We are a toy brand that sells through supermarkets and online shops, and a contract maker builds our toys. We want a battery floor robot with a see-through front, behind which coloured gears turn as it travels, plays music and flashes lamps.

1. Show: a robot figure at least 180 mm tall. At least 18 coloured gears must be visible from the front. All of them turn whenever it runs, each at between half a turn and four turns a second, so that a child can follow them.
2. Travel: 0.15 to 0.25 m/s on smooth hard floors indoors. When it meets a wall or a chair leg, it must find a free way by itself and carry on.
3. Sound and light: music and coloured lamps during play, with one on/off switch that a child can work.
4. Power: three AA cells (IEC LR6, at most 14.5 mm across and 50.5 mm long), 4.5 V, and 1.4 W in normal running. A child will hold the wheels still, and this must not make the toy unsafe.
5. Packing: it stands in our existing carton, 245 mm high, 150 mm wide and 90 mm deep inside. With cells it weighs no more than 400 g.
6. Safety: it must pass EN 71-1, including 110 N pressed down on the head and drops from 850 mm, and EN IEC 62115. The cells may be reached only with a tool, and whatever fastens their cover must stay with the cover.
7. Build: 200,000 a year. The maker must be able to run the complete drive and gear display, and reject a bad one, before the body is closed around it.
8. Cost: this is a cheap toy on a crowded shelf. After safety, cost decides. Processes and suppliers are open.

## Design

**What the brief asks of the drive**

Lengths are in mm. Z runs up from the floor, X to the right, and the face looks toward -Y.

1. **Wheel grip sets the working load.** At the 400 g limit, with all the weight on the driven wheels and a friction of 0.8, the push is 0.4 × 9.81 × 0.8 = 3.1 N. On 20 mm wheels that is 31 mN·m. The other loads are 110 N on the head, the drop, and a child who holds the wheels.

**Finding a way past a wall**

2. **The driven wheels sit in a turret that swivels freely about the upright drive shaft.** A bump switch with a reversing circuit would need a driver and steering as well. The turret needs only gears. An 8-tooth pinion on the shaft drives a 12-tooth crown on the wheel axle. Both wheels are fixed to that axle, 11 mm either side of the shaft.
   - A push S on the floor puts a swivel torque of S × 10 × 8/12 = 6.7 S on the turret.
   - The more heavily loaded wheel then carries S/2 × (1 + 6.7/11) = 0.8 S. It slips once S reaches about 0.6 of the total grip.
   - Below that the turret holds its course. Above it, the turret walks round until the wheels find a free way.
   - Two idlers, 38 mm behind the shaft, have soft tyres. Their side grip gives the turret something to swing the body against.

**One motor for travel and show**

3. **A single 130 size brushed motor drives both.** A second one idles at about 0.13 A, or 0.6 W. Added to the 0.3 A × 4.5 V = 1.35 W of the toy, that breaks the 1.4 W limit.

4. **The motor lies across the heels, flats up and down.** Upright, it would need 25 + 2 + 8 = 35 above a base plate at 6.3, and the cell bay begins at 36.8.

5. **The reduction is 43.7 to 1.** It is 26/12 × 44/12 × 44/12 × 12/8.
   - Speed: 8,850 rpm behind the fuse gives 203 rpm at the wheels, and 203 × π × 20 mm = 0.21 m/s.
   - Torque: slipping wheels ask 31/43.7 = 0.71 mN·m, or 1.0 at an assumed efficiency of 70%. I allow 0.2 for the display gears. The motor's peak is 1.5, so the wheels slip before it stalls.
   - The fast stages are module 0.5 and the two slow crown stages module 0.8. The gears of the wheel drive are acetal. The display's crown is part of an ABS gear.

**Twenty-two gears that must not bind**

6. **The main shaft also drives the display.** Its upper 8-tooth pinion turns a 20-tooth crown on the front of the lowest display gear, at 8850/29.1 × 8/20 = 122 rpm. The other 20-tooth gears follow at that speed, the eight 12-tooth gears at 203 and the 48-tooth chest gear at 51. That is 0.8 to 3.4 turns a second.

7. **The train has two closed loops, both even.** Six gears run round the legs and four round the waist. An odd loop would lock. The waist gears stand 31.3° off the vertical, where the teeth of both sides agree.

8. **Module 1 teeth run on wide centres.** Each pair stands 0.5 further apart than half the sum of its teeth, and each bore has 0.25 of play on its peg. Cheap moulded gears then turn without selection.

9. **The gears snap onto a separate carrier.** Pegs in the clear shell would save a piece, but they would leave marks in the window, and nothing could run before closing. The 1.8 carrier also holds the lamps and the sound board. It is screwed to the gearbox, which fixes the depth of the crown mesh, and a pad on it takes the crown's thrust.

**Carrying 110 N through a toy on wheels**

10. **The load runs from the shells into the base plate, held in a groove in the sole, then through four posts to the gearbox case, and on to the turret and the idlers.** The turret takes most of it, so I size it for the whole.
    - Turret hub: its end face is 4.6 across with a 2.6 mouth, so 110 N / 11.3 mm² = 9.7 MPa. A ring around it stands 0.4 clear and catches only a tilting push.
    - Drive axle: 55 N a wheel × 3.1 mm from tyre to cheek / 0.785 mm³ = 217 MPa in the 2 mm ends. Cold-drawn C10 steel yields at about 300, so it bears that.
    - Gearbox case: a beam 1.8 thick and 9 deep crosses it between the idler legs, and ribs stiffen the lid's front ears. This is still the weakest link.

**Shells, cells and wiring**

11. **Two shells, 1.8 thick, part at one seam and are held by eight screws from behind.** The front is clear ABS. Polystyrene is cheaper but cracks more easily in a drop. The back is coloured ABS and hides the cells and wires.

12. **The cells stand upright in the back of the skirt, as low as the gearbox allows.** They lie between the two wheel lines. The door has two tabs and one waisted screw that hangs in it when undone. Lips in the bay keep the flat end of a reversed cell off the plus contact.

13. **Two fused branches.** A resettable fuse that holds 0.3 A and trips by 0.6 A feeds the motor. A diode and a 0.75 A fuse feed the chip, a 27 mm speaker and six lamps. The switch cuts both. No wire crosses a moving joint.

**Making 200,000 a year**

- Shells, carrier, door, display gears, base plate, foot cover, gearbox and turret: injection moulded ABS, with draft on the deep walls. The fingers that form the peg barbs reach through windows in the carrier, so it needs no slides.
- Drive gears: injection moulded acetal, with the face gears gated clear of their thrust faces.
- Wheels: moulded PP, with TPE tyres stretched on.
- Shafts and pins: steel wire, cut or cold headed, and knurled where gears or wheels grip or a pin is pressed in.
- Contacts: stamped, nickel-plated steel. Springs: coiled wire. Sound board: two copper layers, with parts on one side.
- Bought: motor, capacitor, switch, speaker, lamps, plugs, cells and screws.

**Assembly and service**

1. Press the pinion on the motor, and the main gear on its shaft down to the collar.
2. Press the pins into the case, load gears, shaft and motor, and screw on the lid. Funnels in the lid find the pins.
3. Fit the turret top, turret pinion, axle with wheels, and turret bottom.
4. Snap the 22 gears on the carrier, then fit lamps and board.
5. Join idlers, base plate, gearbox, foot cover and carrier, and plug in the motor. This chassis stands by itself and runs from a bench supply plugged into the board: test it here.
6. Fit contacts, speaker and switch to the back shell.
7. Lay the front shell face down, lower in the chassis, plug in the back shell, close it and drive eight screws.
8. Fit cells and door, then test against a wall. The same eight screws open the toy for repair.

**Check against the brief**

- Show: met with fresh cells. 210 tall, 22 gears, 0.8 to 3.4 turns a second. The chest gear's speed on worn cells must be worked out: it may fall only to 59%.
- Speed: met by calculation with fresh cells, 0.21 m/s when lightly loaded. It falls as the cells run down, which is to be tested. The buyer must still say down to what voltage 0.15 m/s has to hold.
- Finding a way: to be tested on real floors, since it rests on tyre grip.
- Sound, lamps, switch: a speaker, six lamps and one switch are drawn. The chip and its music aren't in the model yet, and children must try the 3 mm knob.
- Power: 1.35 W by estimate, to be measured.
- Cell size: met. Three of 14.5 take 2 × 14.8 + 14.5 = 44.1 of the 44.8 bay, and a length of 50.5 leaves the spring 4.3.
- Held wheels: to be tested. A stall draws about 0.46 A, which may leave the fuse shut. I expect the can to settle near 75 °C. Windows in the gearbox let it shed heat. If it still gets too hot, the motor's fuse must trip below 0.46 A.
- Carton: met, 210 × 119 × 80.
- Mass: 319 g with cells by estimate, to be weighed.
- 110 N on the head: not met yet. I estimate 48 MPa at one corner of the case, and common ABS yields at about 45. A lasting load of about half as much would let it creep. Before release the gearbox case must be strengthened there until the recalculated stress lies well below yield, and then tested on first shots. The model doesn't have this strengthening yet: it still shows the case with the weak corner.
- 850 mm drop: to be tested. The door's tabs are the weak spot. If they break, they must be made thicker than 1.3.
- Cell access: met in design, with a tool needed and the screw captive.
- Rest of EN 71-1 and EN IEC 62115: not shown. Small parts, loudness and heating need a test house.
- Test before closing: met.
- Cost: not costed. One motor, no sensors and few materials help, but parts, moulds and assembly must be priced before release.

design.py (build123d, millimetres) builds the pieces and their assembly, and ends with product, the parts list, where each made piece names the folder of its shop programs. Its other words: bodies: what moves as one, the first standing still; joins: how the copies of a body hold; joints: a tree, each at 0 in the pose drawn; holds_by: the pair that keeps a setting, or hand, or load; stops: copies that meet at the end of a range; couples: gears, screws, belts and cables; rolls: how it runs on the floor; springs: their two ends; cables: drawn only; order: each copy with the way it comes from, and how far; show: about six seconds of the product at work; along: threaded on before the wire is fixed; yearly: how many are made in a year; spec: the ratings, loads, sizes and flows of such a product; turn: leaves its place by turning; drives: what moves each axis. Part 1 of 3:

FILE: design.py
"""Gear robot: a battery floor toy with 22 display gears under a clear shell, on a bump-and-go wheel turret."""

import math
from functools import cache

from build123d import *


# Shells, carrier, door and display gears are drawn face up: X across, Y up the robot, Z forward from the seam.
FACE = Location(Plane.XZ)

HEIGHT = 210
WALL = 1.8
THIN = 1.2  # wall of the gearbox, turret and foot cover
LEAN = 2  # draft of the sculpted flanks
DRAFT = 1
BOSS_DRAFT = 0.6
LEAD = 0.3  # lead-in at the mouth of a bore

# Tapping screws 2.2 (ISO 7049)
SCREW_D, HEAD_D, HEAD_H = 2.2, 4.2, 1.8
PILOT_D, CLEAR_D, FREE_D, BOSS_D, WELL_D = 1.8, 2.4, 2.7, 4.6, 4.8  # the free hole is for wide patterns
LONG, SHORT, TIP_ROOM = 9.5, 6.5, 0.6
CAPTIVE_L, SHANK_D, SHANK_L = 13, 1.5, 7.5  # the door's screw is waisted and stays in the door (EN IEC 62115)


def tan(degrees):
    return math.tan(math.radians(degrees))


def step(start, length, bearing):
    """The place that lies a length from start, at a bearing clockwise from +Y."""
    return start[0] + length * math.sin(math.radians(bearing)), start[1] + length * math.cos(math.radians(bearing))


def both(half):
    """A symmetric outline from one half, which runs clockwise from the centre line to the centre line."""
    return half + [(-x, y) for x, y in half[-2:0:-1]]


def sides(*places):
    return [(side * x, y) for x, y in places for side in (-1, 1)]


# ---- Skin. A form is its outline on the seam, the spine that it rounds toward, and its fullness (2 an ellipse, 6 nearly square).
HEAD = both([(0, 207), (12, 206.5), (21, 204), (28, 199), (31.5, 192), (32, 185), (30.5, 178), (26, 172.5), (18, 170), (0, 169.5)]), [(-12, 188), (12, 188)], 3.2
CREST = both([(0, 187), (-11, 189.5), (-15.5, 195), (-16.6, 201), (-16, 207), (-13, 209.1), (-7, 209.8), (0, HEIGHT)]), [(-9, 196), (9, 196)], 3.2
EAR = [(24, 187), (25, 194), (29, 196.5), (32.8, 194.5), (33.6, 187), (32.8, 179.5), (29, 177.5), (25, 180)], [(28, 183), (28, 191)], 3
NECK = both([(0, 182), (10, 181), (14.5, 176), (15, 169), (14.5, 162), (10, 157), (0, 156)]), [(-4, 169), (4, 169)], 3.5
COLLAR = both([(0, 168.8), (8, 168.8), (15, 168.5), (18.3, 166), (18, 160), (11, 157), (0, 157)]), [(-9, 163), (9, 163)], 3
CHEST = both([(0, 165.5), (12, 165.8), (23, 166.3), (29.5, 164), (33.5, 157), (35.3, 146), (35.2, 135), (33, 127), (28, 122), (15, 120), (8, 116.5), (0, 115)]), [(-12, 141), (12, 141)], 3.1
WAIST = both([(0, 142), (20, 140), (29, 133), (28.6, 122), (25.8, 113), (25.2, 104), (24, 96), (16, 88), (0, 85)]), [(0, 104), (0, 125)], 3.6
SHOULDER = [(22, 154), (27.5, 162.5), (35, 166.6), (42, 165), (48.5, 159.5), (52.5, 152), (53.2, 146.5), (48, 143.5), (38, 142), (26, 144)], [(35, 154), (42, 152)], 2.8
ARM = ([(24, 148), (33, 160), (43, 158), (49.2, 151), (52.2, 143.5), (55.2, 136), (58, 127), (59.2, 118), (59.3, 110), (57, 103), (51, 100.5), (42, 100.5), (36.2, 102), (34.4, 108), (35.2, 117), (36.8, 122.2), (37.1, 126.4), (33.8, 130.2), (26.5, 135)],
       [(36, 147), (45, 136), (47.5, 124), (47, 112)], 3.5)
CLAW = ([(44, 109), (52, 107.5), (56, 101.5), (55.8, 94), (52.8, 88), (47.5, 84.8), (41.5, 84), (36, 85.5), (32.3, 89), (31.8, 92.6), (34.3, 94.4), (37, 93.3), (39.5, 91.4), (42.8, 91.5), (44.9, 94.4), (43.4, 97.7), (40, 97.8), (37, 96.2), (34, 96.6), (33.2, 99.5), (37, 105)],
        [(36, 99.5), (42, 103), (48, 101.5), (50.3, 95), (48, 89.8), (42, 87.7), (37, 89.2), (34.8, 91.4)], 2.6)
ANKLE = [(35, 30), (36.5, 41), (41, 43.5), (44.6, 41.5), (46.4, 32), (47.6, 22), (46.8, 16.5), (42, 15), (36.5, 18)], [(41, 21), (40.5, 37)], 4
KNEE = [(16, 58), (8, 58.5), (4, 63), (5, 73), (9.5, 79.5), (16, 82), (22.5, 79.5), (27.5, 73), (29, 63), (24.5, 58.5)], [(16, 66), (16, 70)], 3
KNEE_CAP = [(16, 61), (10.5, 61.5), (8.5, 65), (10, 72), (16, 77), (22, 72), (23.5, 65), (21.5, 61.5)], [(16, 66), (16, 69)], 2.6
THIGH_RIB = [(14, 94), (15.6, 91), (16.4, 84), (15.4, 80), (13.6, 84), (12.8, 91)], [(14.2, 91), (15, 84)], 2.4
# Raised and sunk panels on those forms
VISOR = both([(0, 193), (9, 193.7), (17, 196.3), (23, 195), (26.6, 189), (27, 182), (24, 176.6), (16, 175), (0, 175)])
CREST_DIP = both([(0, 217), (6, 216), (8.3, 210), (7.5, 204.5), (4.5, 201.3), (0, 200.5)])
BIB = both([(0, 159.5), (13, 160), (21.5, 161), (24.3, 157), (23.5, 149), (19, 144.2), (10, 143.4), (0, 143.3)])
BELT = both([(0, 114), (10, 113), (20, 112.4), (30, 112.6), (34, 106), (30, 100), (20, 98.5), (11, 93), (0, 89.5)])
EPAULETTE = [(37.5, 163), (43, 161.5), (48, 155.5), (50.3, 148.5), (47, 146.5), (43.5, 152), (38, 158)]
CHEST_BEAD = both([(0, 139.2), (7, 137.8), (14, 134.4), (20, 133.6), (26, 135.6), (30.6, 138.6), (31.2, 136.2), (26.6, 133.2), (20, 131.2), (13.6, 132), (6.4, 135.4), (0, 136.8)])
BREASTBONE = both([(0, 121.2), (5, 122), (8.8, 124), (10.2, 126.6), (12.4, 126.4), (11.4, 122.8), (6.2, 119.8), (0, 118.8)])
SHIELD = both([(0, 112.2), (8, 111.4), (14.5, 109.6), (15.4, 106), (11.5, 100), (6.5, 94.6), (0, 92.2)])
THUMB = [(38.3, 104), (40.2, 102.4), (41.2, 100), (38.6, 99), (35.8, 98.6), (36, 101.4)]
CUFF = [(39.5, 108), (44, 108.4), (49, 107.2), (53.5, 105.2), (53, 103.6), (48.6, 105.4), (44, 106.6), (39.8, 106.2)]
ANKLE_PANEL = [(43, 38), (44.4, 37.6), (45.2, 32), (46, 26), (44.8, 25.2), (43.4, 26), (43, 32)]
TOE_CAP = [(6, 9), (5.6, 18), (7.5, 26.4), (13, 28.4), (20, 28.8), (28, 28.2), (33.5, 26), (35.4, 18), (35.4, 9), (20, 8.6)]
ELBOW_RIBS, ELBOW_X, ELBOW_RIB = (121.5, 124, 126.5), 48, (13, 1.4)
VISOR_RISE, LENS_RISE, LENS_RIM, BIB_RISE, BIB_RIM, BELT_RISE, TRIM_RISE = 1.9, 2.8, 1.8, 1, 2.4, 1.3, 0.6
BUCKLE_AT = (0, 103.5)
BUCKLE = [(0, 21), (9.8, 21), (9.5, 25.2), (8.9, 25.7), (7, 25.7), (6.2, 26.3), (4.6, 26.3), (4, 25.9), (3, 25.9), (2, 26.8), (0, 26.8)]
# Depths in front of the seam and behind it
FRONT = dict(head=24.5, crest=26, ear=13, neck=15, collar=18.5, chest=32, waist=23, shoulder=19.5, arm=15.5, claw=11, ankle=11, knee=27.5, knee_cap=28.7, thigh_rib=22.4)
BACK = dict(head=-17, crest=-19, ear=-10, neck=-11, collar=-14, chest=-24, waist=-20.5, shoulder=-15, arm=-11.5, claw=-8, ankle=-11)
# Legs: rows of height, inner x, outer x and depth, and the fullness of the section
THIGH = [(56, -4, 32.5, 22), (73.5, -3.5, 31.8, 22), (86, -3.5, 29.2, 21.3), (98, -4, 26.4, 20), (101, -4, 24.6, 18), (104, -3, 21, 13)], 3
SHIN = [(1, -9, 44.6, 34), (24, -9, 43.5, 33.5), (40, -9, 41.8, 31.5), (51, -7, 39.7, 28.7), (61, -5, 37.4, 26), (67, -3, 36, 23.5), (71, -2, 34.2, 19.5), (75, 0, 29.5, 13)], 3.3
TOE = [(1, -10, 43, 43.5), (16, -9.5, 42.2, 43), (24, -8.5, 41.4, 42.3), (30, -7, 40.4, 41), (34.5, -4, 39.4, 37.5), (38.5, 0, 38.2, 32), (42, 4, 36, 25)], 5
THIGH_BACK = [(y, -x, x, deep) for (y, _, x, _), deep in zip(THIGH[0], (25, 25, 25, 25, 23.5, 13))], 6
SHIN_BACK = [(y, -x, x, deep) for (y, _, x, _), deep in zip(SHIN[0], (33.5, 32.5, 29.5, 27.8, 26.8, 26, 23, 16))], 5
SOLE_Z, SOLE_STEPS, SOLE_DRAFT = 3, [(8, 1.5), (11, 0.7)], 0.6  # each step: its top, and how far it stands proud
PLATE_Z, PLATE_TOP, PLATE_PLAY = 4.8, 6.3, 0.25
SHELL_SCREWS = sides((28.6, 187.5), (28.5, 128.5), (31, 66.5), (42, 22))
SHELL_PILOTS, SCREW_SEAT = [10, 10, 15, 15, 15, 15, 10, 10], -1.4
ARMPIT_WEBS = sides((31.2, 127.5))  # they tie the chest bosses to the wall
KEYS, KEY_D = sides((14, 166.2), (27.2, 88), (37.2, 55), (43.3, 38.5)), 3.2  # wall ribs that key the carrier

# ---- Display train, module 1
MODULE, SHIFT, ADDENDUM, THINNING, SPREAD = 1, 0.2, 0.9, 0.1, 0.5
LARGE, SMALL, CHEST_TEETH = 20, 12, 48
INPUT_AT = (0, 42)
LEG_BEARING, WAIST_BEARING = 38, 31.3  # at this waist angle the teeth of both sides agree
ANKLE_BEARING, EYE_BEARING, SHOULDER_BEARING, ARM_BEARINGS = 136, 44, 73, (138, 162, 177)
CARRIER_T, CARRIER_PLAY, LIP = 1.8, 0.35, 1.5
PEG_D, PEG_FLAT, PEG_SLOT, PEG_NOSE, BORE_D, END_PLAY = 5.4, 2.1, 1.5, 2.2, 5.7, 0.2
BARB_D, BARB_W, BARB_WINDOW = 6.5, 2.6, (1.6, 3.4)
HUB_D, HUB_L, CHEST_HUB_L = 8.2, 7, 12
TEETH_Z, TEETH_W, WEB_T, RIM_R = 3.4, 2.9, 1.4, 7.7
WINDOWS, WINDOW_IN, WINDOW_OUT, WINDOW_ANGLE = 6, 4.6, 7.2, 16
GEAR_Z = CARRIER_T + END_PLAY
WELL_R, DOME_TOP, SECTORS, SECTOR_ANGLE = 3.7, 25.2, 3, 62
SECTOR_START, SECTOR_RIBS, SECTOR_RIB_ANGLE = 45, 4, 5
DOME_MARK = [(9.2, -1.3, 23.5), (12, 0, 22), (9.2, 1.3, 23.5)]  # an arrow between two sectors
UNDER_GEAR = 4.8  # the greatest height of what a gear's teeth pass over
THRUST_PAD = (0, INPUT_AT[1] - 7.6), (5, 2.2)  # behind the input gear, in line with its crown mesh
GATE_AT, GATE_WELL_D, GATE_SUNK, GATE_WELL_DRAFT = (3.5, 0), 1.8, 0.6, 15  # a well in the back of the input gear's hub keeps the gate's stub off the carrier
# Relief of the carrier
RELIEF, PANEL_T, PANEL_R, GEAR_ROOM = 2.6, 1.6, 0.8, 0.9
BROW = both([(0, 204), (10, 203.5), (18, 201.6), (24.5, 197.5), (20, 192), (0, 194.5)])
BROW_RIDGE = both([(0, 203), (4, 202), (8, 203), (13, 201), (17.5, 201.2), (17.5, 199.9), (13, 199.7), (8, 201.6), (4, 200.7), (0, 201.6)])
JEWEL = both([(0, 200.2), (2.2, 199.8), (4, 198), (2.2, 196.4), (0, 196)])
NOSE = (0, 189.8), (4.2, 10)
PANELS = [[(12, 180), (26.5, 183), (27.5, 179.5), (24, 174.8), (17, 172.8), (12, 172.6)],
          [(12, 162.5), (22, 163.2), (28, 161), (24, 153), (17, 155)],
          [(34, 163.8), (41.5, 162), (46.6, 157), (49, 152.6), (38, 152.6)],
          [(13, 122), (25, 124), (23.6, 117.2), (13, 117.2)],
          [(10, 105), (22.5, 105), (22.8, 97), (24, 90), (10, 88)],
          [(20, 63), (33, 62), (34.3, 57), (22, 52)],
          [(38, 118), (42, 122), (44, 104), (38.5, 104), (37, 109)]]

# The fast stages are module 0.5, the two slow crown stages module 0.8. A cut is module, teeth, shift and addendum.
PINION, WHEEL, COARSE_PINION, MOTOR_CROWN, AXLE_CROWN, INPUT_CROWN = 12, 44, 8, 26, 12, 20
FINE, FINE_THINNING, ROOT_PLAY = 0.5, 0.05, 0.2
FINE_CUT, WHEEL_CUT, COARSE_CUT = (FINE, PINION, SHIFT, 1), (FINE, WHEEL, -SHIFT, 1), (0.8, COARSE_PINION, 0.4, 0.9)
# Each crown by its teeth: its pinion, the radii between which the teeth stand, and the backlash
CROWNS = {MOTOR_CROWN: (FINE_CUT, 6.4, 7.3, 0.16), AXLE_CROWN: (COARSE_CUT, 4.8, 6, 0.24), INPUT_CROWN: (COARSE_CUT, 7.75, 8.7, 0.24)}
# A crown is drawn as it runs: pushed by its mesh to within SEATED of the face that takes the thrust
PINION_L, DISC_T, THRUST, SEATED = 4, 1.2, 0.2, 0.05
SHAFT_D, SHAFT_LEAD, TIGHT_D, JOURNAL_D, RUN_D = 2, 0.2, 1.96, 2.1, 2.2  # gears and the main shaft run in the journal size, wheels in the wider one
MAIN_AT, STAGE, STAGE_BEARING = (0, -17), FINE * (PINION + WHEEL) / 2, -20
STEP_AT = step(MAIN_AT, STAGE, STAGE_BEARING)
CROWN_AT = step(STEP_AT, STAGE, 0)
CASE_Z, SPLIT_Z, LID_Z, HUMP_Z = 22.6, 25.4, 30.2, 31.9
WHEEL_ROOM, CROWN_ROOM, PINION_ROOM = 12, 8.2, 4.3
GEAR_FOOT, WHEEL_T, STEP_L, MAIN_WHEEL_Z, MAIN_TOP, MAIN_HUB_D, MAIN_RELIEF = 24.5, 1.6, 4, 26.6, 35.3, 4.4, 4
MOTOR_D, MOTOR_FLATS, MOTOR_L, MOTOR_NOSE, MOTOR_TAIL, MOTOR_SHAFT = 20, 15, 25, (6, 1.6), (10, 2), 8  # 130 size
MOTOR_X, MOTOR_PLAY, MOTOR_TAGS, MOTOR_VENT = CROWN_AT[0] + 13.6, 0.1, (3, 23), (15, 10)
TOWER_R, TOWER_Z, SPIRE_R, SPIRE_Z, TOWER_BACK = 9.5, 35, 6, 38.8, -14.8
LID_SCREWS, LID_SPIGOT, EAR_T = [(-17, 8), (17, -4.6)], 3.9, 1.4
FRONT_POSTS, REAR_POSTS = sides((22.7, MAIN_AT[1])), sides((19.5, 26))  # beside the turret, and beside the idlers
EAR_W, REAR_EAR_T, POST_CUP, PLATE_RIB = 7.6, 2.6, BOSS_D + 0.1, (1.3, 6.5)  # a cup in each front ear centres the gearbox on its post
BEAM, BEAM_TIE = (1.8, 9), (9, 4)  # across the case from leg to leg, and tied to the crown's room, for a load on the head
SHAFT_Z, SHAFT_TOP, SHAFT_COLLAR = 13, 38.4, (3.2, 0.6)
PINS = {"step": (STEP_AT, 23, 7), "crown": (CROWN_AT, 21.5, 11)}  # place, foot and length: pressed into the case, steadied by the lid
PIN_SEAT_D, PIN_PLAY, SOCKET_D, SOCKET_FLOOR, FUNNEL = 1.98, 0.1, 4, 0.9, 0.5
KEY_W, SLOT_L, SLOT_PLAY = 3, 14, 0.1  # the carrier's foot on the lid
CARRIER_SCREWS, BRACKET = sides((8, 36.6)), (23, 2, 39.2)  # the lid's bracket for the carrier: width, thickness, top
BRACKET_LEAN = (CARRIER_SCREWS[0][1] - LID_Z) * tan(BOSS_DRAFT)  # its draft at the screws, which the carrier's bosses make up

# ---- Turret and idlers
WHEEL_D, RIM_D, TYRE_W, TYRE_EDGE, HUB_PROUD, WHEEL_X, AXLE_L = 20, 16, 4, 0.8, 0.3, 8.7, 26
AXLE_Z, TYRE_STRETCH = WHEEL_D / 2, 0.4
BARREL_D, BARREL_X = 3, (-7, 6.3)  # the thick middle of the drive axle, whose shoulder stops the crown
AXLE_HUB_D, AXLE_HUB_X, AXLE_DISC_T = 5.2, 2.3, 1.6
TURRET_PINION_L, PINION_CAP, TURRET_FLOAT = 3.4, (3.8, 0.9), 0.4
TURRET_R, TURRET_TOP_R, TURRET_Z, TURRET_TOP, ROOF = 18, 16, 2.2, 21.4, 1
STOP_RING_R, STOP_GAP = 8, 0.4  # the weight rests on the turret's hub; the ring only catches a child's push
TYRE_WINDOW_X, TYRE_WINDOW_W = WHEEL_X + HUB_PROUD + TYRE_W / 2 + 0.1, TYRE_W + 0.8
FLOOR_WINDOW_L, ROOF_WINDOW_L = 16.8, 7  # a tyre grows as it is stretched on, so the roof is open over it too
CHEEK_X, CHEEK_T, TURRET_SCREWS, SPIGOT = 7.9, 1.3, [(0, -11.8), (0, 11.8)], 0.8
IDLER_D, IDLER_RIM_D, IDLER_W, IDLER_X, IDLER_Y, CRADLE_X, CRADLE_Z = 14, 11, 4, 23.2, 21, 22, 8.1
IDLER_AXLE_L, OPENING_D = 55.2, 39
COVER_Z, COVER_BACK, COVER_SCREWS = 31.7, -2.2, sides((28.5, -21))
COVER_BODY, COVER_TOE, COVER_TOE_X, COVER_TOE_Z = (38.3, -27.5, 6, 4), (32, -40.3, 7, 9), 18.5, 30  # width, front, corner, taper

# ---- Cells (IEC LR6), contacts, switch, speaker, lamps and board
CELL_D, CELL_L, CELL_PITCH, CELL_Z = 14.3, 50.3, 14.8, -13.9
BAY_Y, BAY_W, BAY_L, BAY_FLOOR, BAY_WALL, DOOR_Z, LEDGE = 64.8, 44.8, 56, -6.6, 1.5, -21.5, (1.3, 1.7)
DOOR_SCREW, DOOR_EAR_D, DOOR_PLAY, TAB_X, TAB_W, TAB_L = (0, 96.9), 9, 0.25, 12, 7, 1.6
STRIP_T, BEND_R, CONTACT_W, CONTACT_H, CONTACT_CORNER, LUG_W, LUG_FOOT = 0.3, 0.3, 11, 13, 0.5, 3, 3
CONTACT_SLOT, CONTACT_LIP, GUARD = 0.5, 1.2, 1.7  # each plate slides down two slots, behind lips that also hold off a reversed cell
SLOT_BLADE = (2.6, 1.1)  # a slot is let back into the wall, so that the steel which forms it is stout
PIP_D, PIP_H = 2.4, 0.6  # an embossed pip meets a cell's plus pole, or centres a spring
SPRING_D, SPRING_WIRE, SPRING_COILS, SPRING_FREE = 4.8, 0.5, 4, 7  # 2.7 N on the shortest LR6, 5.3 N on the longest
SPRING_L = BAY_L - 2 * STRIP_T - PIP_H - CELL_L
SWITCH_AT, SWITCH_Z, SWITCH_HOLES, SWITCH_TRAVEL, KNOB = (0, 107), -14, 15, 3, (3, 10)
SPEAKER_AT, SPEAKER_D, SPEAKER_Z, SOUND_HOLE = (0, 142), 27, -19.5, 2
WIRE_D, FORK, FORK_H = 0.8, (1.4, 3), 3
FORKS, BAY_FORK = [(-5, 102), (0, 153)], (8, 84)  # on the carrier for a pair of leads each, and on the bay for the minus lead
LAMP_D, LAMP_FLANGE, EYE_LAMPS = 3, 3.8, sides((14.2, 193.6))
HOODED_LAMPS, HOOD, HOOD_ROOF = sides((46, 148.3), (19.2, 112.9)), (6.4, 7.6), 1  # they point down from hoods at the shoulders and the waist
HOODED_Z = UNDER_GEAR - HOOD_ROOF - LAMP_FLANGE / 2
BOARD_AT, BOARD, BOARD_R, BOARD_Z, BOARD_HOLES = (0, 125), (36, 26, 1.6), 1, -8.5, sides((14.5, 0))
# JST PH sockets, side entry, on the board's top edge: their middle in the board's own X, and their ways
SOCKETS = {"J1": (-12.5, 4), "J2": (12.5, 2)}
PH_PITCH, PH_END, PH_DEPTH, PH_HIGH, PH_POCKET, PLUG_PROUD, PLUG_GRIP = 2, 1.95, 7.6, 4.8, 4.8, 2, 0.04


def centres(a, b):
    return MODULE * (a + b) / 2 + SPREAD


def mesh(at, teeth, turn, mate_at, mate_teeth):
    """The angle at which a gear stands in mesh with one that stands at turn."""
    line = math.degrees(math.atan2(mate_at[1] - at[1], mate_at[0] - at[0]))
    return line + 180 - (180 - teeth * (line - turn)) / mate_teeth


def display_train():
    """Every display gear by name: its place, teeth, angle and the gear that drives it."""
    train = {"input": (INPUT_AT, LARGE, 0, None)}

    def follow(name, driver, teeth, bearing):
        at, count, turn, _ = train[driver]
        place = step(at, centres(count, teeth), bearing)
        angles = [mesh(at, count, turn, place, teeth) + k * 360 / teeth for k in range(teeth)]
        train[name] = (place, teeth, min(angles, key=lambda a: abs((a + 180) % 360 - 180)), driver)

    hands = (("left", -1), ("right", 1))
    for hand, way in hands:
        follow(f"{hand} knee", "input", LARGE, way * LEG_BEARING)
        follow(f"{hand} ankle", f"{hand} knee", LARGE, way * ANKLE_BEARING)
        follow(f"{hand} thigh", f"{hand} knee", LARGE, 0)
    follow("hip", "right thigh", LARGE, -LEG_BEARING)
    for hand, way in hands:
        follow(f"{hand} waist", "hip", SMALL, way * WAIST_BEARING)
    follow("chest", "right waist", CHEST_TEETH, -math.degrees(math.asin(train["right waist"][0][0] / centres(SMALL, CHEST_TEETH))))
    follow("neck", "chest", LARGE, 0)
    for hand, way in hands:
        follow(f"{hand} eye", "neck", LARGE, way * EYE_BEARING)
        follow(f"{hand} shoulder", "chest", LARGE, way * SHOULDER_BEARING)
        limb = ("shoulder", "upper arm", "elbow", "forearm")
        for driver, name, bearing in zip(limb, limb[1:], ARM_BEARINGS):
            follow(f"{hand} {name}", f"{hand} {driver}", SMALL, way * bearing)
    return train


TRAIN = display_train()


# ---- Plain and sculpted bodies
def cone(at, d, z0, z1, draft=BOSS_DRAFT):
    """A round boss or core pin, d across at z0; it narrows toward z1, or widens if the draft is negative."""
    return Solid.make_cone(d / 2, d / 2 - tan(draft) * abs(z1 - z0), abs(z1 - z0), Plane((*at, z0), z_dir=(0, 0, z1 - z0)))


def rod(start, way, d, length):
    return Solid.make_cylinder(d / 2, length, Plane(start, z_dir=way))


def pilot(at, z0, z1):
    """The cored hole for a tapping screw that enters at z0."""
    return cone(at, PILOT_D, z0, z1)


def lead_in(d, z, way=1, at=(0, 0), size=LEAD):
    """The chamfer at the mouth of an upright bore, which runs from z along way."""
    return cone(at, d + 2 * size, z, z + way * (size + 0.1), 45)


def block(at, size, z0, z1, draft=DRAFT, corner=0.0):
    """A drafted block, of its full size at z0."""
    (wide, long), high, way = size, abs(z1 - z0), math.copysign(1, z1 - z0)
    lean = tan(draft) * high
    foot = Plane((at[0] - wide / 2, at[1] + way * long / 2, z0), x_dir=(1, 0, 0), z_dir=(0, -way, 0))
    solid = Solid.make_wedge(wide, high, long, lean, lean, wide - lean, long - lean, foot)
    return solid.fillet(corner, [e for e in solid.edges() if abs((e @ 0 - e @ 1).Z) > high / 2]) if corner else solid


def quarter(full, wide, deep, steps, end=0.0):
    """Evenly spaced places (share of the width, share of the depth) on a rounded flank that leans in from the seam."""
    lean = min(tan(LEAN) * deep / wide, 0.4)
    turns = [math.radians(k / 4) for k in range(361)]
    fine = [(abs(math.cos(t)) ** (2 / full) * (1 - lean * math.sin(t) ** (2 / full)), math.sin(t) ** (2 / full)) for t in turns]
    fine = [p for p in fine if p[0] >= end]
    run = [0]
    for a, b in zip(fine, fine[1:]):
        run.append(run[-1] + math.hypot((b[0] - a[0]) * wide, (b[1] - a[1]) * deep))
    places = []
    for k in range(steps + 1):
        goal = run[-1] * k / steps
        i = max(n for n in range(len(run) - 1) if run[n] <= goal)
        places.append([a + (b - a) * (goal - run[i]) / (run[i + 1] - run[i]) for a, b in zip(fine[i], fine[i + 1])])
    return [(s, h / places[-1][1]) for s, h in places]


def knots(outline):
    run = [0]
    for a, b in zip(outline, outline[1:] + outline[:1]):
        run.append(run[-1] + math.sqrt(math.dist(a, b)))
    return run


def ring(points, outline):
    return Wire([Edge.make_spline(points, periodic=True, parameters=knots(outline))])


def inward(outline, inset):
    """The points of a clockwise outline, moved in square to it."""
    curve = ring([Vector(p) for p in outline], outline).edge().geom_adaptor()
    ways = [Vector(curve.DN(u, 1)).normalized() for u in knots(outline)]
    return [Vector(p) + Vector(w.Y, -w.X) * inset for p, w in zip(outline, ways)]


def nearest(point, spine):
    spans = [(Vector(a), Vector(b) - Vector(a)) for a, b in zip(spine, spine[1:])]
    return min((a + d * min(max((point - a).dot(d) / d.dot(d), 0), 1) for a, d in spans), key=lambda q: (q - point).length)


def cushion(form, depth, inset=0.0, base=0.0, flat=0.25):
    """A rounded body lofted from its outline toward its spine. An inset gives the room inside a wall, a negative one a raised skin."""
    outline, spine, full = form
    rim, crown = inward(outline, inset), [nearest(Vector(p), spine) for p in outline]
    wide = sum((Vector(p) - c).length for p, c in zip(outline, crown)) / len(outline)
    high = depth - inset * math.copysign(1, depth) - base
    return Solid.make_loft([ring([c + (p - c) * s + Vector(0, 0, base + high * h) for p, c in zip(rim, crown)], outline)
                            for s, h in quarter(full, wide, abs(depth - base), 10, flat)])


def post(outline, z0, z1, inset=0.0, draft=LEAN):
    """A drafted prism on a curved outline."""
    return Solid.make_loft([ring([p + Vector(0, 0, z) for p in inward(outline, inset + tan(draft) * abs(z - z0))], outline) for z in (z0, z1)], ruled=True)


def arch(y, x0, x1, depth, full, side):
    """The section of a leg at height y, from x0 to x1 on the seam."""
    mid, half = (x0 + x1) / 2, (x1 - x0) / 2
    flank = quarter(full, half, depth, 10)
    points = [Vector(mid + half * s, y, side * depth * h) for s, h in flank[:-1] + [(-s, h) for s, h in flank[::-1]]]
    return Wire([Edge.make_spline(points, parameters=list(range(len(points)))), Edge.make_line(points[-1], points[0])])


def leg_rows(rows, inset, count=16):
    """Rows at even steps on curves through the given ones, moved in by a wall."""
    spans = [math.hypot(b[0] - a[0], b[2] - a[2], b[3] - a[3]) for a, b in zip(rows, rows[1:])]
    rates = [[(v - u) / h for u, v in zip(a, b)] for a, b, h in zip(rows, rows[1:], spans)]
    slopes = [rates[0], *([2 * p * q / (p + q) if p * q > 0 else 0 for p, q in zip(a, b)] for a, b in zip(rates, rates[1:])), rates[-1]]
    even = []
    for i in range(count):
        s, k = i * sum(spans) / (count - 1), 0
        while k < len(spans) - 1 and s > spans[k]:
            s, k = s - spans[k], k + 1
        t, h = s / spans[k], spans[k]
        even.append([(1 + 2 * t) * (1 - t) ** 2 * a + t * (1 - t) ** 2 * h * p + t * t * (3 - 2 * t) * b + t * t * (t - 1) * h * q
                     for a, b, p, q in zip(rows[k], rows[k + 1], slopes[k], slopes[k + 1])])
    near = [(even[max(k - 1, 0)], even[min(k + 1, count - 1)]) for k in range(count)]
    walls = [[inset * math.hypot(1, (b[i] - a[i]) / (b[0] - a[0])) for i in (1, 2, 3)] for a, b in near]
    return [(y, x0 + w0, x1 - w1, deep - wd) for (y, x0, x1, deep), (w0, w1, wd) in zip(even, walls)]


def leg(form, side, inset=0.0):
    return Solid.make_loft([arch(*row, form[1], side) for row in leg_rows(form[0], inset)])


def pair(*bodies):
    return [b for one in bodies for b in (one, one.mirror(Plane.YZ))]


def footprint(side, grow, y0, y1):
    """Upright prisms on the lowest sections of the legs."""
    forms = (SHIN, TOE) if side > 0 else (SHIN_BACK,)
    prisms = [Solid.extrude(Face(arch(y0, x0 - grow, x1 + grow, deep + grow, full, side)), (0, y1 - y0, 0)) for ((_, x0, x1, deep), *_), full in forms]
    return pair(*prisms) if side > 0 else prisms


def layer(side, y0, y1):
    """A level slab that is y0 to y1 high at the toes or heels, and opens toward the seam by its draft."""
    reach, run = (TOE if side > 0 else SHIN_BACK)[0][0][3], 60
    corners = [(y + way * tan(SOLE_DRAFT) * (reach - z), side * z) for y, way, z in ((y0, -1, -1), (y0, -1, run), (y1, 1, run), (y1, 1, -1))]
    return Solid.extrude(Face(Wire.make_polygon([(-70, y, z) for y, z in corners])), (140, 0, 0))


def standing(side):
    """All that lies above the underside of a shell."""
    return layer(side, SOLE_Z, 230)


def common_bodies(deep, side, inset):
    crest = cushion(CREST, deep["crest"], inset)
    if side > 0:
        crest -= post(CREST_DIP, 4, 30, -inset, -LEAN) - cushion(CREST, deep["crest"], inset + TRIM_RISE)
    return [cushion(HEAD, deep["head"], inset), crest, cushion(NECK, deep["neck"], inset), cushion(COLLAR, deep["collar"], inset),
            cushion(CHEST, deep["chest"], inset), cushion(WAIST, deep["waist"], inset),
            cushion(WAIST, deep["waist"], inset - BELT_RISE) & post(BELT, 0, side * 28, inset, DRAFT),
            *pair(cushion(EAR, deep["ear"], inset), cushion(SHOULDER, deep["shoulder"], inset), cushion(ARM, deep["arm"], inset),
                  cushion(CLAW, deep["claw"], inset, flat=0.45), cushion(ANKLE, deep["ankle"], inset))]


def front_bodies(inset):
    return [*common_bodies(FRONT, 1, inset),
            cushion(HEAD, FRONT["head"], inset - VISOR_RISE) & post(VISOR, 8, 30, inset),
            cushion(HEAD, FRONT["head"], inset - LENS_RISE) & post(VISOR, 9, 30, inset + LENS_RIM),
            cushion(CHEST, FRONT["chest"], inset - BIB_RISE) & post(BIB, 12, 36, inset),
            *pair(cushion(KNEE, FRONT["knee"], inset, base=12), leg(THIGH, 1, inset), leg(SHIN, 1, inset), leg(TOE, 1, inset))]


def back_bodies(inset):
    return [*common_bodies(BACK, -1, inset), leg(THIGH_BACK, -1, inset), leg(SHIN_BACK, -1, inset)]


def sole(side):
    return [prism & layer(side, -1, top) for top, proud in SOLE_STEPS for prism in footprint(side, proud, 0, top + 2)]


def groove(side):
    """The groove in the sole that holds the base plate."""
    return [prism & layer(side, PLATE_Z - 0.1, PLATE_TOP + 0.05) for prism in footprint(side, 0, 0, 2 * PLATE_TOP)]


# ---- Shells
def trim():
    """Beads and panels that stand a little proud of the front shell."""
    chest, sleeve = cushion(CHEST, FRONT["chest"], -TRIM_RISE), cushion(ARM, FRONT["arm"], -TRIM_RISE)
    return [chest & post(CHEST_BEAD, 14, 35, draft=DRAFT), chest & post(BREASTBONE, 14, 35, draft=DRAFT),
            cushion(CHEST, FRONT["chest"], -BIB_RISE - TRIM_RISE) & post(BIB, 13, 36, BIB_RIM),
            cushion(WAIST, FRONT["waist"], -BELT_RISE - TRIM_RISE) & post(SHIELD, 12, 28),
            *pair(cushion(SHOULDER, FRONT["shoulder"], -TRIM_RISE) & post(EPAULETTE, 6, 24),
                  *(sleeve & block((ELBOW_X, y), ELBOW_RIB, 10, 18, DRAFT, 0.4) for y in ELBOW_RIBS), sleeve & post(CUFF, 10, 18, draft=DRAFT),
                  cushion(CLAW, FRONT["claw"], -TRIM_RISE, flat=0.45) & post(THUMB, 7, 13),
                  cushion(ANKLE, FRONT["ankle"], -TRIM_RISE) & post(ANKLE_PANEL, 7, 13),
                  leg(TOE, 1, -TRIM_RISE) & post(TOE_CAP, 32, 46))]


@cache
def front_skin():
    with BuildPart() as skin:
        add(front_bodies(0) + sole(1))
        add(pair(cushion(KNEE_CAP, FRONT["knee_cap"], base=22), cushion(THIGH_RIB, FRONT["thigh_rib"], base=18, flat=0.5)) + trim())
        with BuildSketch(Plane.XZ.offset(-BUCKLE_AT[1])):
            Polygon(*BUCKLE, align=None)
        revolve(axis=Axis((*BUCKLE_AT, 0), (0, 0, 1)))
        add(standing(1), mode=Mode.INTERSECT)
    return skin.part


@cache
def front_room():
    with BuildPart() as room:
        add(front_bodies(WALL) + groove(1) + [cone(BUCKLE_AT, 16, 20, 24.1, 10)])
        add([cone(at, BOSS_D, CARRIER_T, 32, -BOSS_DRAFT) for at in SHELL_SCREWS] + [cone(at, KEY_D, -1, 26, -BOSS_DRAFT) for at in KEYS], mode=Mode.SUBTRACT)
        add([flaring(at, (3, 2.6), CARRIER_T, 32, 0) for at in ARMPIT_WEBS], mode=Mode.SUBTRACT)
        add([pilot(at, 1, depth) for at, depth in zip(SHELL_SCREWS, SHELL_PILOTS)])
    return room.part


def make_front_shell():
    with BuildPart() as shell:
        add(front_skin())
        add(front_room(), mode=Mode.SUBTRACT)
    return shell.part


BAY_ENDS = (BAY_Y - BAY_L / 2, BAY_Y + BAY_L / 2)
DOOR = (BAY_W + 2 * LEDGE[0], BAY_L + 2 * LEDGE[1])
DOOR_FOOT = BAY_Y - DOOR[1] / 2
SWITCH_SCREWS = sides((SWITCH_HOLES / 2, SWITCH_AT[1]))
BRIDGE_W = CONTACT_W + CELL_PITCH
CONTACTS = [(-CELL_PITCH, 0, CONTACT_W), (CELL_PITCH / 2, 0, BRIDGE_W), (-CELL_PITCH / 2, 1, BRIDGE_W), (CELL_PITCH, 1, CONTACT_W)]  # across the bay, at which end, how wide
DOOR_PILOT_Z = DOOR_Z - WALL + CAPTIVE_L + TIP_ROOM
DOOR_THREAD_Z = DOOR_Z - WALL + SHANK_L


def flaring(at, size, z0, z1, corner):
    """A drafted block that is of its size at z0 and widens toward z1."""
    grow = tan(BOSS_DRAFT) * abs(z1 - z0)
    return block(at, [v + 2 * grow for v in size], z1, z0, BOSS_DRAFT, corner + grow)


def fork(at, leads, z0, z1):
    """Two prongs that hold leads side by side."""
    return [block((at[0] + way * (leads * WIRE_D + FORK[0]) / 2, at[1]), FORK, z0, z1) for way in (-1, 1)]


@cache
def back_pockets():
    """Bay, door recess, screw wells, switch slot and sound holes"""
    out = -40
    with BuildPart() as pockets:
        add([flaring((0, BAY_Y), (BAY_W, BAY_L - 2 * GUARD), BAY_FLOOR, DOOR_Z - 1, 0.5), flaring((0, BAY_Y), DOOR, DOOR_Z, out, 1.5),
             cone(DOOR_SCREW, DOOR_EAR_D, DOOR_Z, out, -BOSS_DRAFT), cone(DOOR_SCREW, CLEAR_D, DOOR_THREAD_Z, DOOR_Z - 1, -BOSS_DRAFT), pilot(DOOR_SCREW, DOOR_THREAD_Z - 0.2, DOOR_PILOT_Z)])
        add([block((x, BAY_Y), (BAY_WALL + 0.4, BAY_L - 14), BAY_FLOOR + 1, BAY_FLOOR - 3, 3) for x in (-CELL_PITCH / 2, CELL_PITCH / 2)], mode=Mode.SUBTRACT)
        add([block((x, DOOR_FOOT + 2), (TAB_W + 0.6, 4), DOOR_Z + BAY_WALL + 0.1, DOOR_Z - 1, 0) for x in (-TAB_X, TAB_X)])
        for x, end, wide in CONTACTS:  # the slots, the window between their lips, and the hole for the lug
            way, slot = 1 - 2 * end, STRIP_T + BEND_R
            blades = sides(((wide + 0.4 - SLOT_BLADE[0]) / 2, way * (CONTACT_SLOT - SLOT_BLADE[1] / 2)))
            add([*(flaring((x + across, BAY_ENDS[end] + along), SLOT_BLADE, BAY_FLOOR, DOOR_Z - 1, 0) for across, along in blades),
                 flaring((x, BAY_ENDS[end] + way * GUARD), (wide - 2 * CONTACT_LIP, 2 * GUARD), BAY_FLOOR, DOOR_Z - 1, 0),
                 block((x, BAY_ENDS[end] + way * slot / 2), (LUG_W + 0.3, slot), BAY_FLOOR - 0.5, BAY_FLOOR + BAY_WALL, 0)])
        for at in SHELL_SCREWS:
            add([cone(at, WELL_D, SCREW_SEAT, out, -BOSS_DRAFT), rod((*at, 0), (0, 0, -1), FREE_D, 3)])
        add(flaring(SWITCH_AT, (KNOB[0] + SWITCH_TRAVEL + 1, KNOB[0] + 1), -19, out, 0.5))
        holes = [SPEAKER_AT] + [step(SPEAKER_AT, radius, 360 * k / count) for radius, count in ((4.5, 6), (9, 12)) for k in range(count)]
        add([rod((*at, -21), (0, 0, -1), SOUND_HOLE, 6) for at in holes])
    return pockets.part


@cache
def back_skin():
    with BuildPart() as skin:
        add(back_bodies(0) + sole(-1))
        add(standing(-1), mode=Mode.INTERSECT)
        add(back_pockets(), mode=Mode.SUBTRACT)
    return skin.part


@cache
def back_room():
    out = -40
    seat = cone(SPEAKER_AT, SPEAKER_D + 3, SPEAKER_Z + 2.5, out, -DRAFT) - rod((*SPEAKER_AT, SPEAKER_Z), (0, 0, 1), SPEAKER_D + 0.2, 5) - cone(SPEAKER_AT, SPEAKER_D - 2, SPEAKER_Z + 1, out - 1, DRAFT)
    with BuildPart() as room:
        add(back_bodies(WALL) + groove(-1))
        add([flaring((0, BAY_Y), (BAY_W + 2 * BAY_WALL, BAY_L + 2 * BAY_WALL), BAY_FLOOR + BAY_WALL, DOOR_Z, 2), flaring((0, BAY_Y), [v + 2 * BAY_WALL for v in DOOR], DOOR_Z + BAY_WALL, out, 3),
             cone(DOOR_SCREW, DOOR_EAR_D + 2 * BAY_WALL, DOOR_Z + BAY_WALL, out, -BOSS_DRAFT), cone(DOOR_SCREW, BOSS_D, DOOR_PILOT_Z + THIN, DOOR_Z, -BOSS_DRAFT), seat,
             *(cone(at, WELL_D + 2 * THIN, 0, out, -BOSS_DRAFT) for at in SHELL_SCREWS),
             flaring((0, DOOR_SCREW[1] - 2), (BOSS_D - 0.6, 3), DOOR_PILOT_Z + THIN - 0.3, DOOR_Z, 0), *(flaring((x + math.copysign(4, x), y), (3, BOSS_D), -0.5, out, 0) for x, y in SHELL_SCREWS[-2:]),
             *(cone(at, BOSS_D, SWITCH_Z, out, -BOSS_DRAFT) for at in SWITCH_SCREWS), *fork(BAY_FORK, 1, BAY_FLOOR + BAY_WALL, BAY_FLOOR + BAY_WALL + FORK_H / 2)], mode=Mode.SUBTRACT)
        add([pilot(at, SWITCH_Z + 1, SWITCH_Z + 0.4 - SHORT - TIP_ROOM) for at in SWITCH_SCREWS])
        add([block((x, DOOR_FOOT - (TAB_L + 0.4) / 2), (TAB_W + 0.6, TAB_L + 0.4), DOOR_Z + 2.9, DOOR_Z - 0.1, 0) for x in (-TAB_X, TAB_X)])
    return room.part


def make_back_shell():
    with BuildPart() as shell:
        add(back_skin())
        add(back_room(), mode=Mode.SUBTRACT)
    return shell.part


def make_battery_door():
    with BuildPart() as door:
        with BuildSketch(Plane.XY.offset(DOOR_Z)):
            with Locations((0, BAY_Y)):
                RectangleRounded(DOOR[0] - 2 * DOOR_PLAY, DOOR[1] - 2 * DOOR_PLAY, 1.5)
            with Locations(DOOR_SCREW):
                Circle(DOOR_EAR_D / 2 - DOOR_PLAY)
                Circle(PILOT_D / 2, mode=Mode.SUBTRACT)  # the screw is driven through once, and then hangs in it by its waist
        extrude(amount=-WALL)
        for x in (-TAB_X, TAB_X):
            with BuildSketch(Plane.YZ.offset(x)):
                with Locations((DOOR_FOOT, DOOR_Z)):
                    Polygon((1.3, 0), (1.3, 1.3), (0.3 - TAB_L, 1.3), (-TAB_L, 0.9), (-TAB_L, 0.4), (DOOR_PLAY, 0), align=None)
            extrude(amount=TAB_W / 2, both=True)
    return door.part


# ---- Gear carrier
def figure(inset):
    """The robot's outline on the seam, without claws and feet."""
    faces = [Face(ring(inward(form[0], inset), form[0])) for form in (HEAD, NECK, CHEST, WAIST)]
    faces += pair(*(Face(ring(inward(form[0], inset), form[0])) for form in (EAR, SHOULDER, ARM, ANKLE)))
    for rows, _ in (THIGH, SHIN):
        edge = [Vector(x1, y) for y, _, x1, _ in leg_rows(rows, inset)]
        curve = Edge.make_spline(edge)
        faces.append(Face(Wire([curve, curve.mirror(Plane.YZ), *(Edge.make_line(p, Vector(-p.X, p.Y)) for p in (edge[0], edge[-1]))])))
    with BuildSketch() as outline:
        add([face if face.normal_at().Z > 0 else -face for face in faces])
    return outline.sketch


def tip_radius(teeth):
    return MODULE * (teeth / 2 + 1 + SHIFT)


def relief(inset):
    """The raised panels of the carrier, which keep clear of gears and bosses and have round corners."""
    inset += PANEL_R
    with BuildSketch() as panels:
        for corners in [BROW[::-1]] + [side for half in PANELS for side in (half[::-1], [(-x, y) for x, y in half])]:
            outline = Wire.make_polygon(corners)
            add(Face(outline.offset_2d(-inset, kind=Kind.INTERSECTION)))
        for at, teeth, *_ in TRAIN.values():
            with Locations(at):
                Circle(tip_radius(teeth) + GEAR_ROOM + inset, mode=Mode.SUBTRACT)
        with Locations(*SHELL_SCREWS):
            Circle(BOSS_D / 2 + 0.6 + inset, mode=Mode.SUBTRACT)
    return [Face(face.outer_wire().offset_2d(PANEL_R)) for face in panels.faces() if face.area > 2]


def barb_height(name):
    return GEAR_Z + (CHEST_HUB_L if name == "chest" else HUB_L) + END_PLAY


@cache
def barb_windows(barb):
    """The openings under a peg's two barbs, through which the mould forms them."""
    return [flaring(at, BARB_WINDOW, barb, 0, 0) for at in sides((PEG_FLAT + BARB_WINDOW[0] / 2, 0))]


@cache
def peg(barb):
    """A split peg with two barbs."""
    tip = barb + PEG_NOSE
    with BuildPart() as part:
        with BuildSketch(Plane.XY.offset(barb)):
            Circle(BARB_D / 2)
            Rectangle(2 * BARB_D, BARB_W, mode=Mode.INTERSECT)
        extrude(amount=PEG_NOSE)
        add(cone((0, 0), PEG_D, tip, CARRIER_T, -BOSS_DRAFT))
        with BuildSketch(Plane.XZ):  # lead-in
            Polygon((BARB_D / 2 + 0.3, barb - 0.1), (BARB_D, barb - 0.1), (BARB_D, tip), (PEG_FLAT, tip), align=None)
            mirror(about=Plane.YZ)
        extrude(amount=PEG_D, both=True, mode=Mode.SUBTRACT)
        add([flaring((0, 0), (PEG_SLOT, 2 * PEG_D), CARRIER_T, tip + 1, 0), *barb_windows(barb)], mode=Mode.SUBTRACT)
    return part.part


def hood(at):
    return block((at[0], at[1] + 1.6), HOOD, 0.5, UNDER_GEAR, DRAFT, 1.2)


def lamp_pocket(at):
    """The room under a hood for a lamp's flange and legs, and the round notch in which its body lies."""
    x, y = at
    seat, reach = LAMP_D + 0.2, 5.6
    return [flaring((x, y + 1.6), (LAMP_FLANGE + 0.3, 5.4), UNDER_GEAR - HOOD_ROOF, 0, 0),
            rod((x, y, HOODED_Z), (0, -1, 0), seat, reach) & block((x, y - reach / 2), (2 * seat, reach), HOODED_Z, UNDER_GEAR, 0),
            block((x, y - reach / 2), (seat, reach), 0, HOODED_Z, 0)]


@cache
def carrier_hollows():
    with BuildPart() as hollows:
        extrude(relief(THIN), amount=CARRIER_T + RELIEF - PANEL_T, dir=(0, 0, 1), taper=DRAFT)
    return hollows.part


BOARD_SCREWS = [(BOARD_AT[0] + x, BOARD_AT[1] + y) for x, y in BOARD_HOLES]


def make_gear_carrier():
    outline, foot, arch_w = figure(WALL + CARRIER_PLAY), COVER_Z - 0.2, 2 * 37.6
    with BuildPart() as carrier:
        with BuildSketch():
            add(outline)
            Rectangle(arch_w, 2 * foot, mode=Mode.SUBTRACT)
            Rectangle(120, 2 * 17, mode=Mode.SUBTRACT)
            with Locations((0, LID_Z)):
                Rectangle(SLOT_L, 3, align=(Align.CENTER, Align.MIN))
                Rectangle(KEY_W + 2 * SLOT_PLAY, 4, mode=Mode.SUBTRACT)
                Trapezoid(KEY_W + 2 * (SLOT_PLAY + FUNNEL), FUNNEL, 45, align=(Align.CENTER, Align.MIN), mode=Mode.SUBTRACT)
        extrude(amount=CARRIER_T)
        with BuildSketch():  # the lip that locates the back shell
            add(outline)
            add(figure(WALL + CARRIER_PLAY + THIN), mode=Mode.SUBTRACT)
            Rectangle(120, 2 * 44, mode=Mode.SUBTRACT)
            with Locations(*SHELL_SCREWS):
                Circle(WELL_D / 2 + THIN + 1.5, mode=Mode.SUBTRACT)
            with Locations(*KEYS):
                Rectangle(2 * KEY_D + 2, KEY_D + 2, mode=Mode.SUBTRACT)
        extrude(amount=-LIP)
        extrude(relief(0), amount=CARRIER_T + RELIEF, dir=(0, 0, 1), taper=DRAFT)
        with BuildSketch(Plane.XY.offset(CARRIER_T + RELIEF)):
            Polygon(*BROW_RIDGE[::-1], align=None)
            Polygon(*JEWEL[::-1], align=None)
        extrude(amount=1)
        add(block(*NOSE, 0.5, CARRIER_T + RELIEF + 1, 5, 1))
        add([cone(at, BOSS_D, BOARD_Z, 0, -BOSS_DRAFT) for at in BOARD_SCREWS])
        add([prong for at in FORKS for prong in fork(at, 2, 0, -FORK_H)] + [hood(at) for at in HOODED_LAMPS])
        add([block(*THRUST_PAD, CARRIER_T, GEAR_Z + TEETH_Z - SEATED, DRAFT, 0.8), *(cone(at, BOSS_D, UNDER_GEAR, -BRACKET_LEAN, -BOSS_DRAFT) for at in CARRIER_SCREWS)])
        add([carrier_hollows(), *(body for at in HOODED_LAMPS for body in lamp_pocket(at))], mode=Mode.SUBTRACT)
        add([Pos(*at) * window for name, (at, *_) in TRAIN.items() for window in barb_windows(barb_height(name))], mode=Mode.SUBTRACT)
        add([Pos(*at) * peg(barb_height(name)) for name, (at, *_) in TRAIN.items()])
        for places, d in ((SHELL_SCREWS, FREE_D), (KEYS, KEY_D + 0.4), (EYE_LAMPS, LAMP_D + 0.2)):
            with Locations(*places):
                Cylinder(d / 2, 2 * CARRIER_T, mode=Mode.SUBTRACT)
        add([pilot(at, BOARD_Z, 0) for at in BOARD_SCREWS] + [pilot(at, -BRACKET_LEAN, UNDER_GEAR) for at in CARRIER_SCREWS] + [lead_in(KEY_D + 0.4, CARRIER_T, -1, at, FUNNEL) for at in KEYS], mode=Mode.SUBTRACT)
    return carrier.part


# ---- Gears
def half_tooth(module, teeth, shift, thinning, radius):
    """Half the angle that an involute tooth of 20 degrees takes up at a radius."""
    involute = lambda a: math.tan(a) - a
    pitch, angle = module * teeth / 2, math.radians(20)
    thick = module * (math.pi / 2 + 2 * shift * math.tan(angle)) - thinning
    return thick / (2 * pitch) + involute(angle) - involute(math.acos(min(pitch * math.cos(angle) / radius, 1)))


@cache
def toothed(module, teeth, shift, addendum, thinning):
    """The outline of a spur gear with rounded tips, one tooth on +X."""
    pitch = module * teeth / 2
    root, tip = pitch + module * (shift - 1.25), pitch + module * (shift + addendum)
    start = max(root, pitch * math.cos(math.radians(20)))
    edges = []
    for k in range(teeth):
        centre = 2 * math.pi * k / teeth
        spot = lambda r, a: Vector(r * math.cos(centre + a), r * math.sin(centre + a))
        flank = [(r, half_tooth(module, teeth, shift, thinning, r)) for r in (start, (start + tip) / 2, tip)]
        rise, fall = [spot(r, -a) for r, a in flank], [spot(r, a) for r, a in flank[::-1]]
        foot, gap = flank[0][1], 2 * math.pi / teeth - flank[0][1]
        edges += [Edge.make_three_point_arc(*rise), Edge.make_three_point_arc(rise[-1], spot(tip + 0.1 * module, 0), fall[0]), Edge.make_three_point_arc(*fall),
                  Edge.make_three_point_arc(fall[-1], spot(root - 0.1 * module, math.pi / teeth), spot(start, gap))]
    return Face(Wire(edges))


def display_teeth(teeth):
    return toothed(MODULE, teeth, SHIFT, ADDENDUM, THINNING)


def drive_teeth(cut):
    return toothed(*cut, FINE_THINNING)


def crown_root(teeth):
    """From a pinion's axis to the root of its crown."""
    module, count, shift, addendum = CROWNS[teeth][0]
    return module * (count / 2 + shift + addendum + 0.1) + ROOT_PLAY

def crown_teeth(teeth, z, way=1):
    """Face teeth rooted at z and pointing along way, with a gap on +X. At each radius they are the rack that rolls on the pinion there."""
    (module, count, shift, _), inner, outer, play = CROWNS[teeth]
    pitch, root, sections = module * teeth / 2, crown_root(teeth), []
    for radius, lean in ((inner, 0.02), (outer, -0.02)):
        rolling = radius * count / teeth
        slope = math.tan(math.acos(pitch * math.cos(math.radians(20)) / radius))
        half = math.pi * radius / teeth - rolling * half_tooth(module, count, shift, FINE_THINNING, rolling) - play / 2
        top = max(module * (count / 2 + shift - 1), rolling - (half - 0.08) / slope)
        foot = min(half + (root - rolling) * slope, math.pi * radius / teeth - 0.12)
        crest = half - (rolling - top) * slope
        sections.append(Wire.make_polygon([(radius + lean * h, y, z + way * h) for y, h in ((-foot, 0), (foot, 0), (crest, root - top), (-crest, root - top))]))
    tooth = Solid.make_loft(sections, ruled=True) & rod((0, 0, z), (0, 0, way), 2 * crown_radius(teeth) - 0.04, root)
    return [tooth.rotate(Axis.Z, 360 * (k + 0.5) / teeth) for k in range(teeth)]


def crown_radius(teeth):
    return CROWNS[teeth][2] + 0.05


def hub():
    return [cone((0, 0), HUB_D, TEETH_Z + 1, end, DRAFT) for end in (0, HUB_L)]


def bore(length):
    return [cone((0, 0), BORE_D, length, 0, -BOSS_DRAFT), lead_in(BORE_D + 2 * length * tan(BOSS_DRAFT), 0)]


def make_display_gear():
    recess = (TEETH_W - WEB_T) / 2
    with BuildPart() as gear:
        with BuildSketch(Plane.XY.offset(TEETH_Z)):
            add(display_teeth(LARGE))
            Circle(RIM_R, mode=Mode.SUBTRACT)
        extrude(amount=TEETH_W)
        with BuildSketch(Plane.XY.offset(TEETH_Z + recess)):
            Circle(RIM_R)
            with BuildSketch(mode=Mode.PRIVATE) as window:
                Polygon(*[(r, way * r * tan(WINDOW_ANGLE)) for r, way in ((WINDOW_IN, -1), (WINDOW_OUT, -1), (WINDOW_OUT, 1), (WINDOW_IN, 1))], align=None)
                fillet(window.vertices(), 0.6)
            with PolarLocations(0, WINDOWS):
                add(window.sketch, mode=Mode.SUBTRACT)
        extrude(amount=WEB_T)
        add(hub())
        add(bore(HUB_L), mode=Mode.SUBTRACT)
    return gear.part


def make_small_gear():
    with BuildPart() as gear:
        with BuildSketch(Plane.XY.offset(TEETH_Z)):
            add(display_teeth(SMALL))
        extrude(amount=TEETH_W)
        add(hub())
        add(bore(HUB_L), mode=Mode.SUBTRACT)
    return gear.part


INPUT_CROWN_Z = -MAIN_AT[1] - crown_root(INPUT_CROWN) - GEAR_Z


def make_input_gear():
    rim, face = crown_radius(INPUT_CROWN), TEETH_Z + TEETH_W
    with BuildPart() as gear:
        with BuildSketch(Plane.XY.offset(TEETH_Z)):
            add(display_teeth(LARGE))
        extrude(amount=TEETH_W)
        add(cone((0, 0), 2 * rim, INPUT_CROWN_Z, face, -DRAFT))
        add(cone((0, 0), 2 * RIM_R - 0.1, INPUT_CROWN_Z, TEETH_Z + WEB_T, DRAFT), mode=Mode.SUBTRACT)
        add(hub() + crown_teeth(INPUT_CROWN, INPUT_CROWN_Z))
        add(bore(HUB_L), mode=Mode.SUBTRACT)
        add(cone(GATE_AT, GATE_WELL_D, 0, GATE_SUNK, GATE_WELL_DRAFT), mode=Mode.SUBTRACT)
    return gear.part


@cache
def dome_room():
    with BuildPart() as room:
        with BuildSketch(Plane.XZ):
            with BuildLine():
                Polyline((12.2, 19.7), (14.2, 18.2), (16.4, 16.6))
                ThreePointArc((16.4, 16.6), (19.6, 11.6), (21.4, TEETH_Z + TEETH_W))
                Polyline((21.4, TEETH_Z + TEETH_W), (21.6, TEETH_Z), (21.6, 0), (HUB_D / 2 - 0.05, 0), (HUB_D / 2 + 0.1, CHEST_HUB_L - 2.2), (WELL_R + THIN, CHEST_HUB_L - 1), (WELL_R + THIN + 0.3, 22.8))
                ThreePointArc((WELL_R + THIN + 0.3, 22.8), (8.8, 21.6), (12.2, 19.7))
            make_face()
        revolve(axis=Axis.Z)
    return room.part


def make_chest_gear():
    face = TEETH_Z + TEETH_W
    with BuildPart() as gear:
        with BuildSketch(Plane.XY.offset(TEETH_Z)):
            add(display_teeth(CHEST_TEETH))
        extrude(amount=TEETH_W)
        with BuildSketch(Plane.XZ):  # the dome with its two rings
            with BuildLine():
                Polyline((5, 24.3), (4.8, DOME_TOP), (0, DOME_TOP), (0, 0), (HUB_D / 2 + 0.3, 0), (HUB_D / 2 + 0.3, face - 1), (22.7, face - 1), (22.7, face))
                ThreePointArc((22.7, face), (20.9, 12.2), (17.7, 17.3))
                Polyline((17.7, 17.3), (17.3, 18.5), (16.2, 19), (15.8, 18.8), (14.6, 19.6), (14.2, 21.1), (13, 21.6), (12.6, 21.1))
                ThreePointArc((12.6, 21.1), (8.9, 23.1), (5, 24.3))
            make_face()
        revolve(axis=Axis.Z)
        for k in range(SECTORS):  # raised sectors with a step and a fan of ribs on each, and an arrow between them
            start = SECTOR_START + 360 * k / SECTORS
            with BuildSketch(Plane.XZ.rotated((0, 0, start))):
                Polygon((6.4, 23.3), (12.4, 20.6), (12.3, 22), (9.6, 23.5), (9.4, 23.2), (8.6, 23.6), (8.5, 24), (6.5, 24.6), align=None)
            revolve(axis=Axis.Z, revolution_arc=SECTOR_ANGLE)
            for n in range(SECTOR_RIBS):
                with BuildSketch(Plane.XZ.rotated((0, 0, start + SECTOR_ANGLE * (n + 1) / (SECTOR_RIBS + 1) - SECTOR_RIB_ANGLE / 2))):
                    Polygon((9.9, 23), (12, 21.8), (11.95, 22.5), (9.95, 23.6), align=None)
                revolve(axis=Axis.Z, revolution_arc=SECTOR_RIB_ANGLE)
            extrude(Face(Wire.make_polygon(DOME_MARK)).rotate(Axis.Z, start + (SECTOR_ANGLE + 360 / SECTORS) / 2), amount=1, dir=(0, 0, -1))
        add(dome_room(), mode=Mode.SUBTRACT)
        add(cone((0, 0), 2 * WELL_R, CHEST_HUB_L, DOME_TOP, -BOSS_DRAFT), mode=Mode.SUBTRACT)
        add(bore(CHEST_HUB_L), mode=Mode.SUBTRACT)
    return gear.part


def make_pinion():  # pressed flush with the end of the motor's shaft
    with BuildPart() as gear:
        extrude(drive_teeth(FINE_CUT), amount=PINION_L, dir=(0, 0, 1))
        Hole(TIGHT_D / 2)
        add([lead_in(TIGHT_D, 0), lead_in(TIGHT_D, PINION_L, -1)], mode=Mode.SUBTRACT)
    return gear.part


def make_turret_pinion():  # its blind bore stops on the end of the main shaft
    with BuildPart() as gear:
        extrude(drive_teeth(COARSE_CUT), amount=TURRET_PINION_L, dir=(0, 0, 1))
        add(cone((0, 0), PINION_CAP[0], 0, -PINION_CAP[1], LEAN))
        add([rod((0, 0, 0), (0, 0, 1), TIGHT_D, TURRET_PINION_L), lead_in(TIGHT_D, TURRET_PINION_L, -1)], mode=Mode.SUBTRACT)
    return gear.part


MOTOR_CROWN_Z = SPLIT_Z + crown_root(MOTOR_CROWN) - GEAR_FOOT


def make_crown_gear():
    with BuildPart() as gear:
        extrude(drive_teeth(FINE_CUT), amount=MOTOR_CROWN_Z, dir=(0, 0, 1))
        add([rod((0, 0, MOTOR_CROWN_Z), (0, 0, 1), 2 * crown_radius(MOTOR_CROWN), DISC_T), rod((0, 0, MOTOR_CROWN_Z), (0, 0, 1), MAIN_HUB_D, DISC_T + THRUST)])
        add(crown_teeth(MOTOR_CROWN, MOTOR_CROWN_Z, -1))
        Hole(JOURNAL_D / 2)
        add(lead_in(JOURNAL_D, 0), mode=Mode.SUBTRACT)
    return gear.part


def make_step_gear():
    with BuildPart() as gear:
        extrude(drive_teeth(WHEEL_CUT), amount=WHEEL_T, dir=(0, 0, 1))
        extrude(drive_teeth(FINE_CUT), amount=STEP_L, dir=(0, 0, 1))
        Hole(JOURNAL_D / 2)
        add(lead_in(JOURNAL_D, 0), mode=Mode.SUBTRACT)
    return gear.part


MAIN_FOOT = GEAR_FOOT + SHAFT_COLLAR[1]
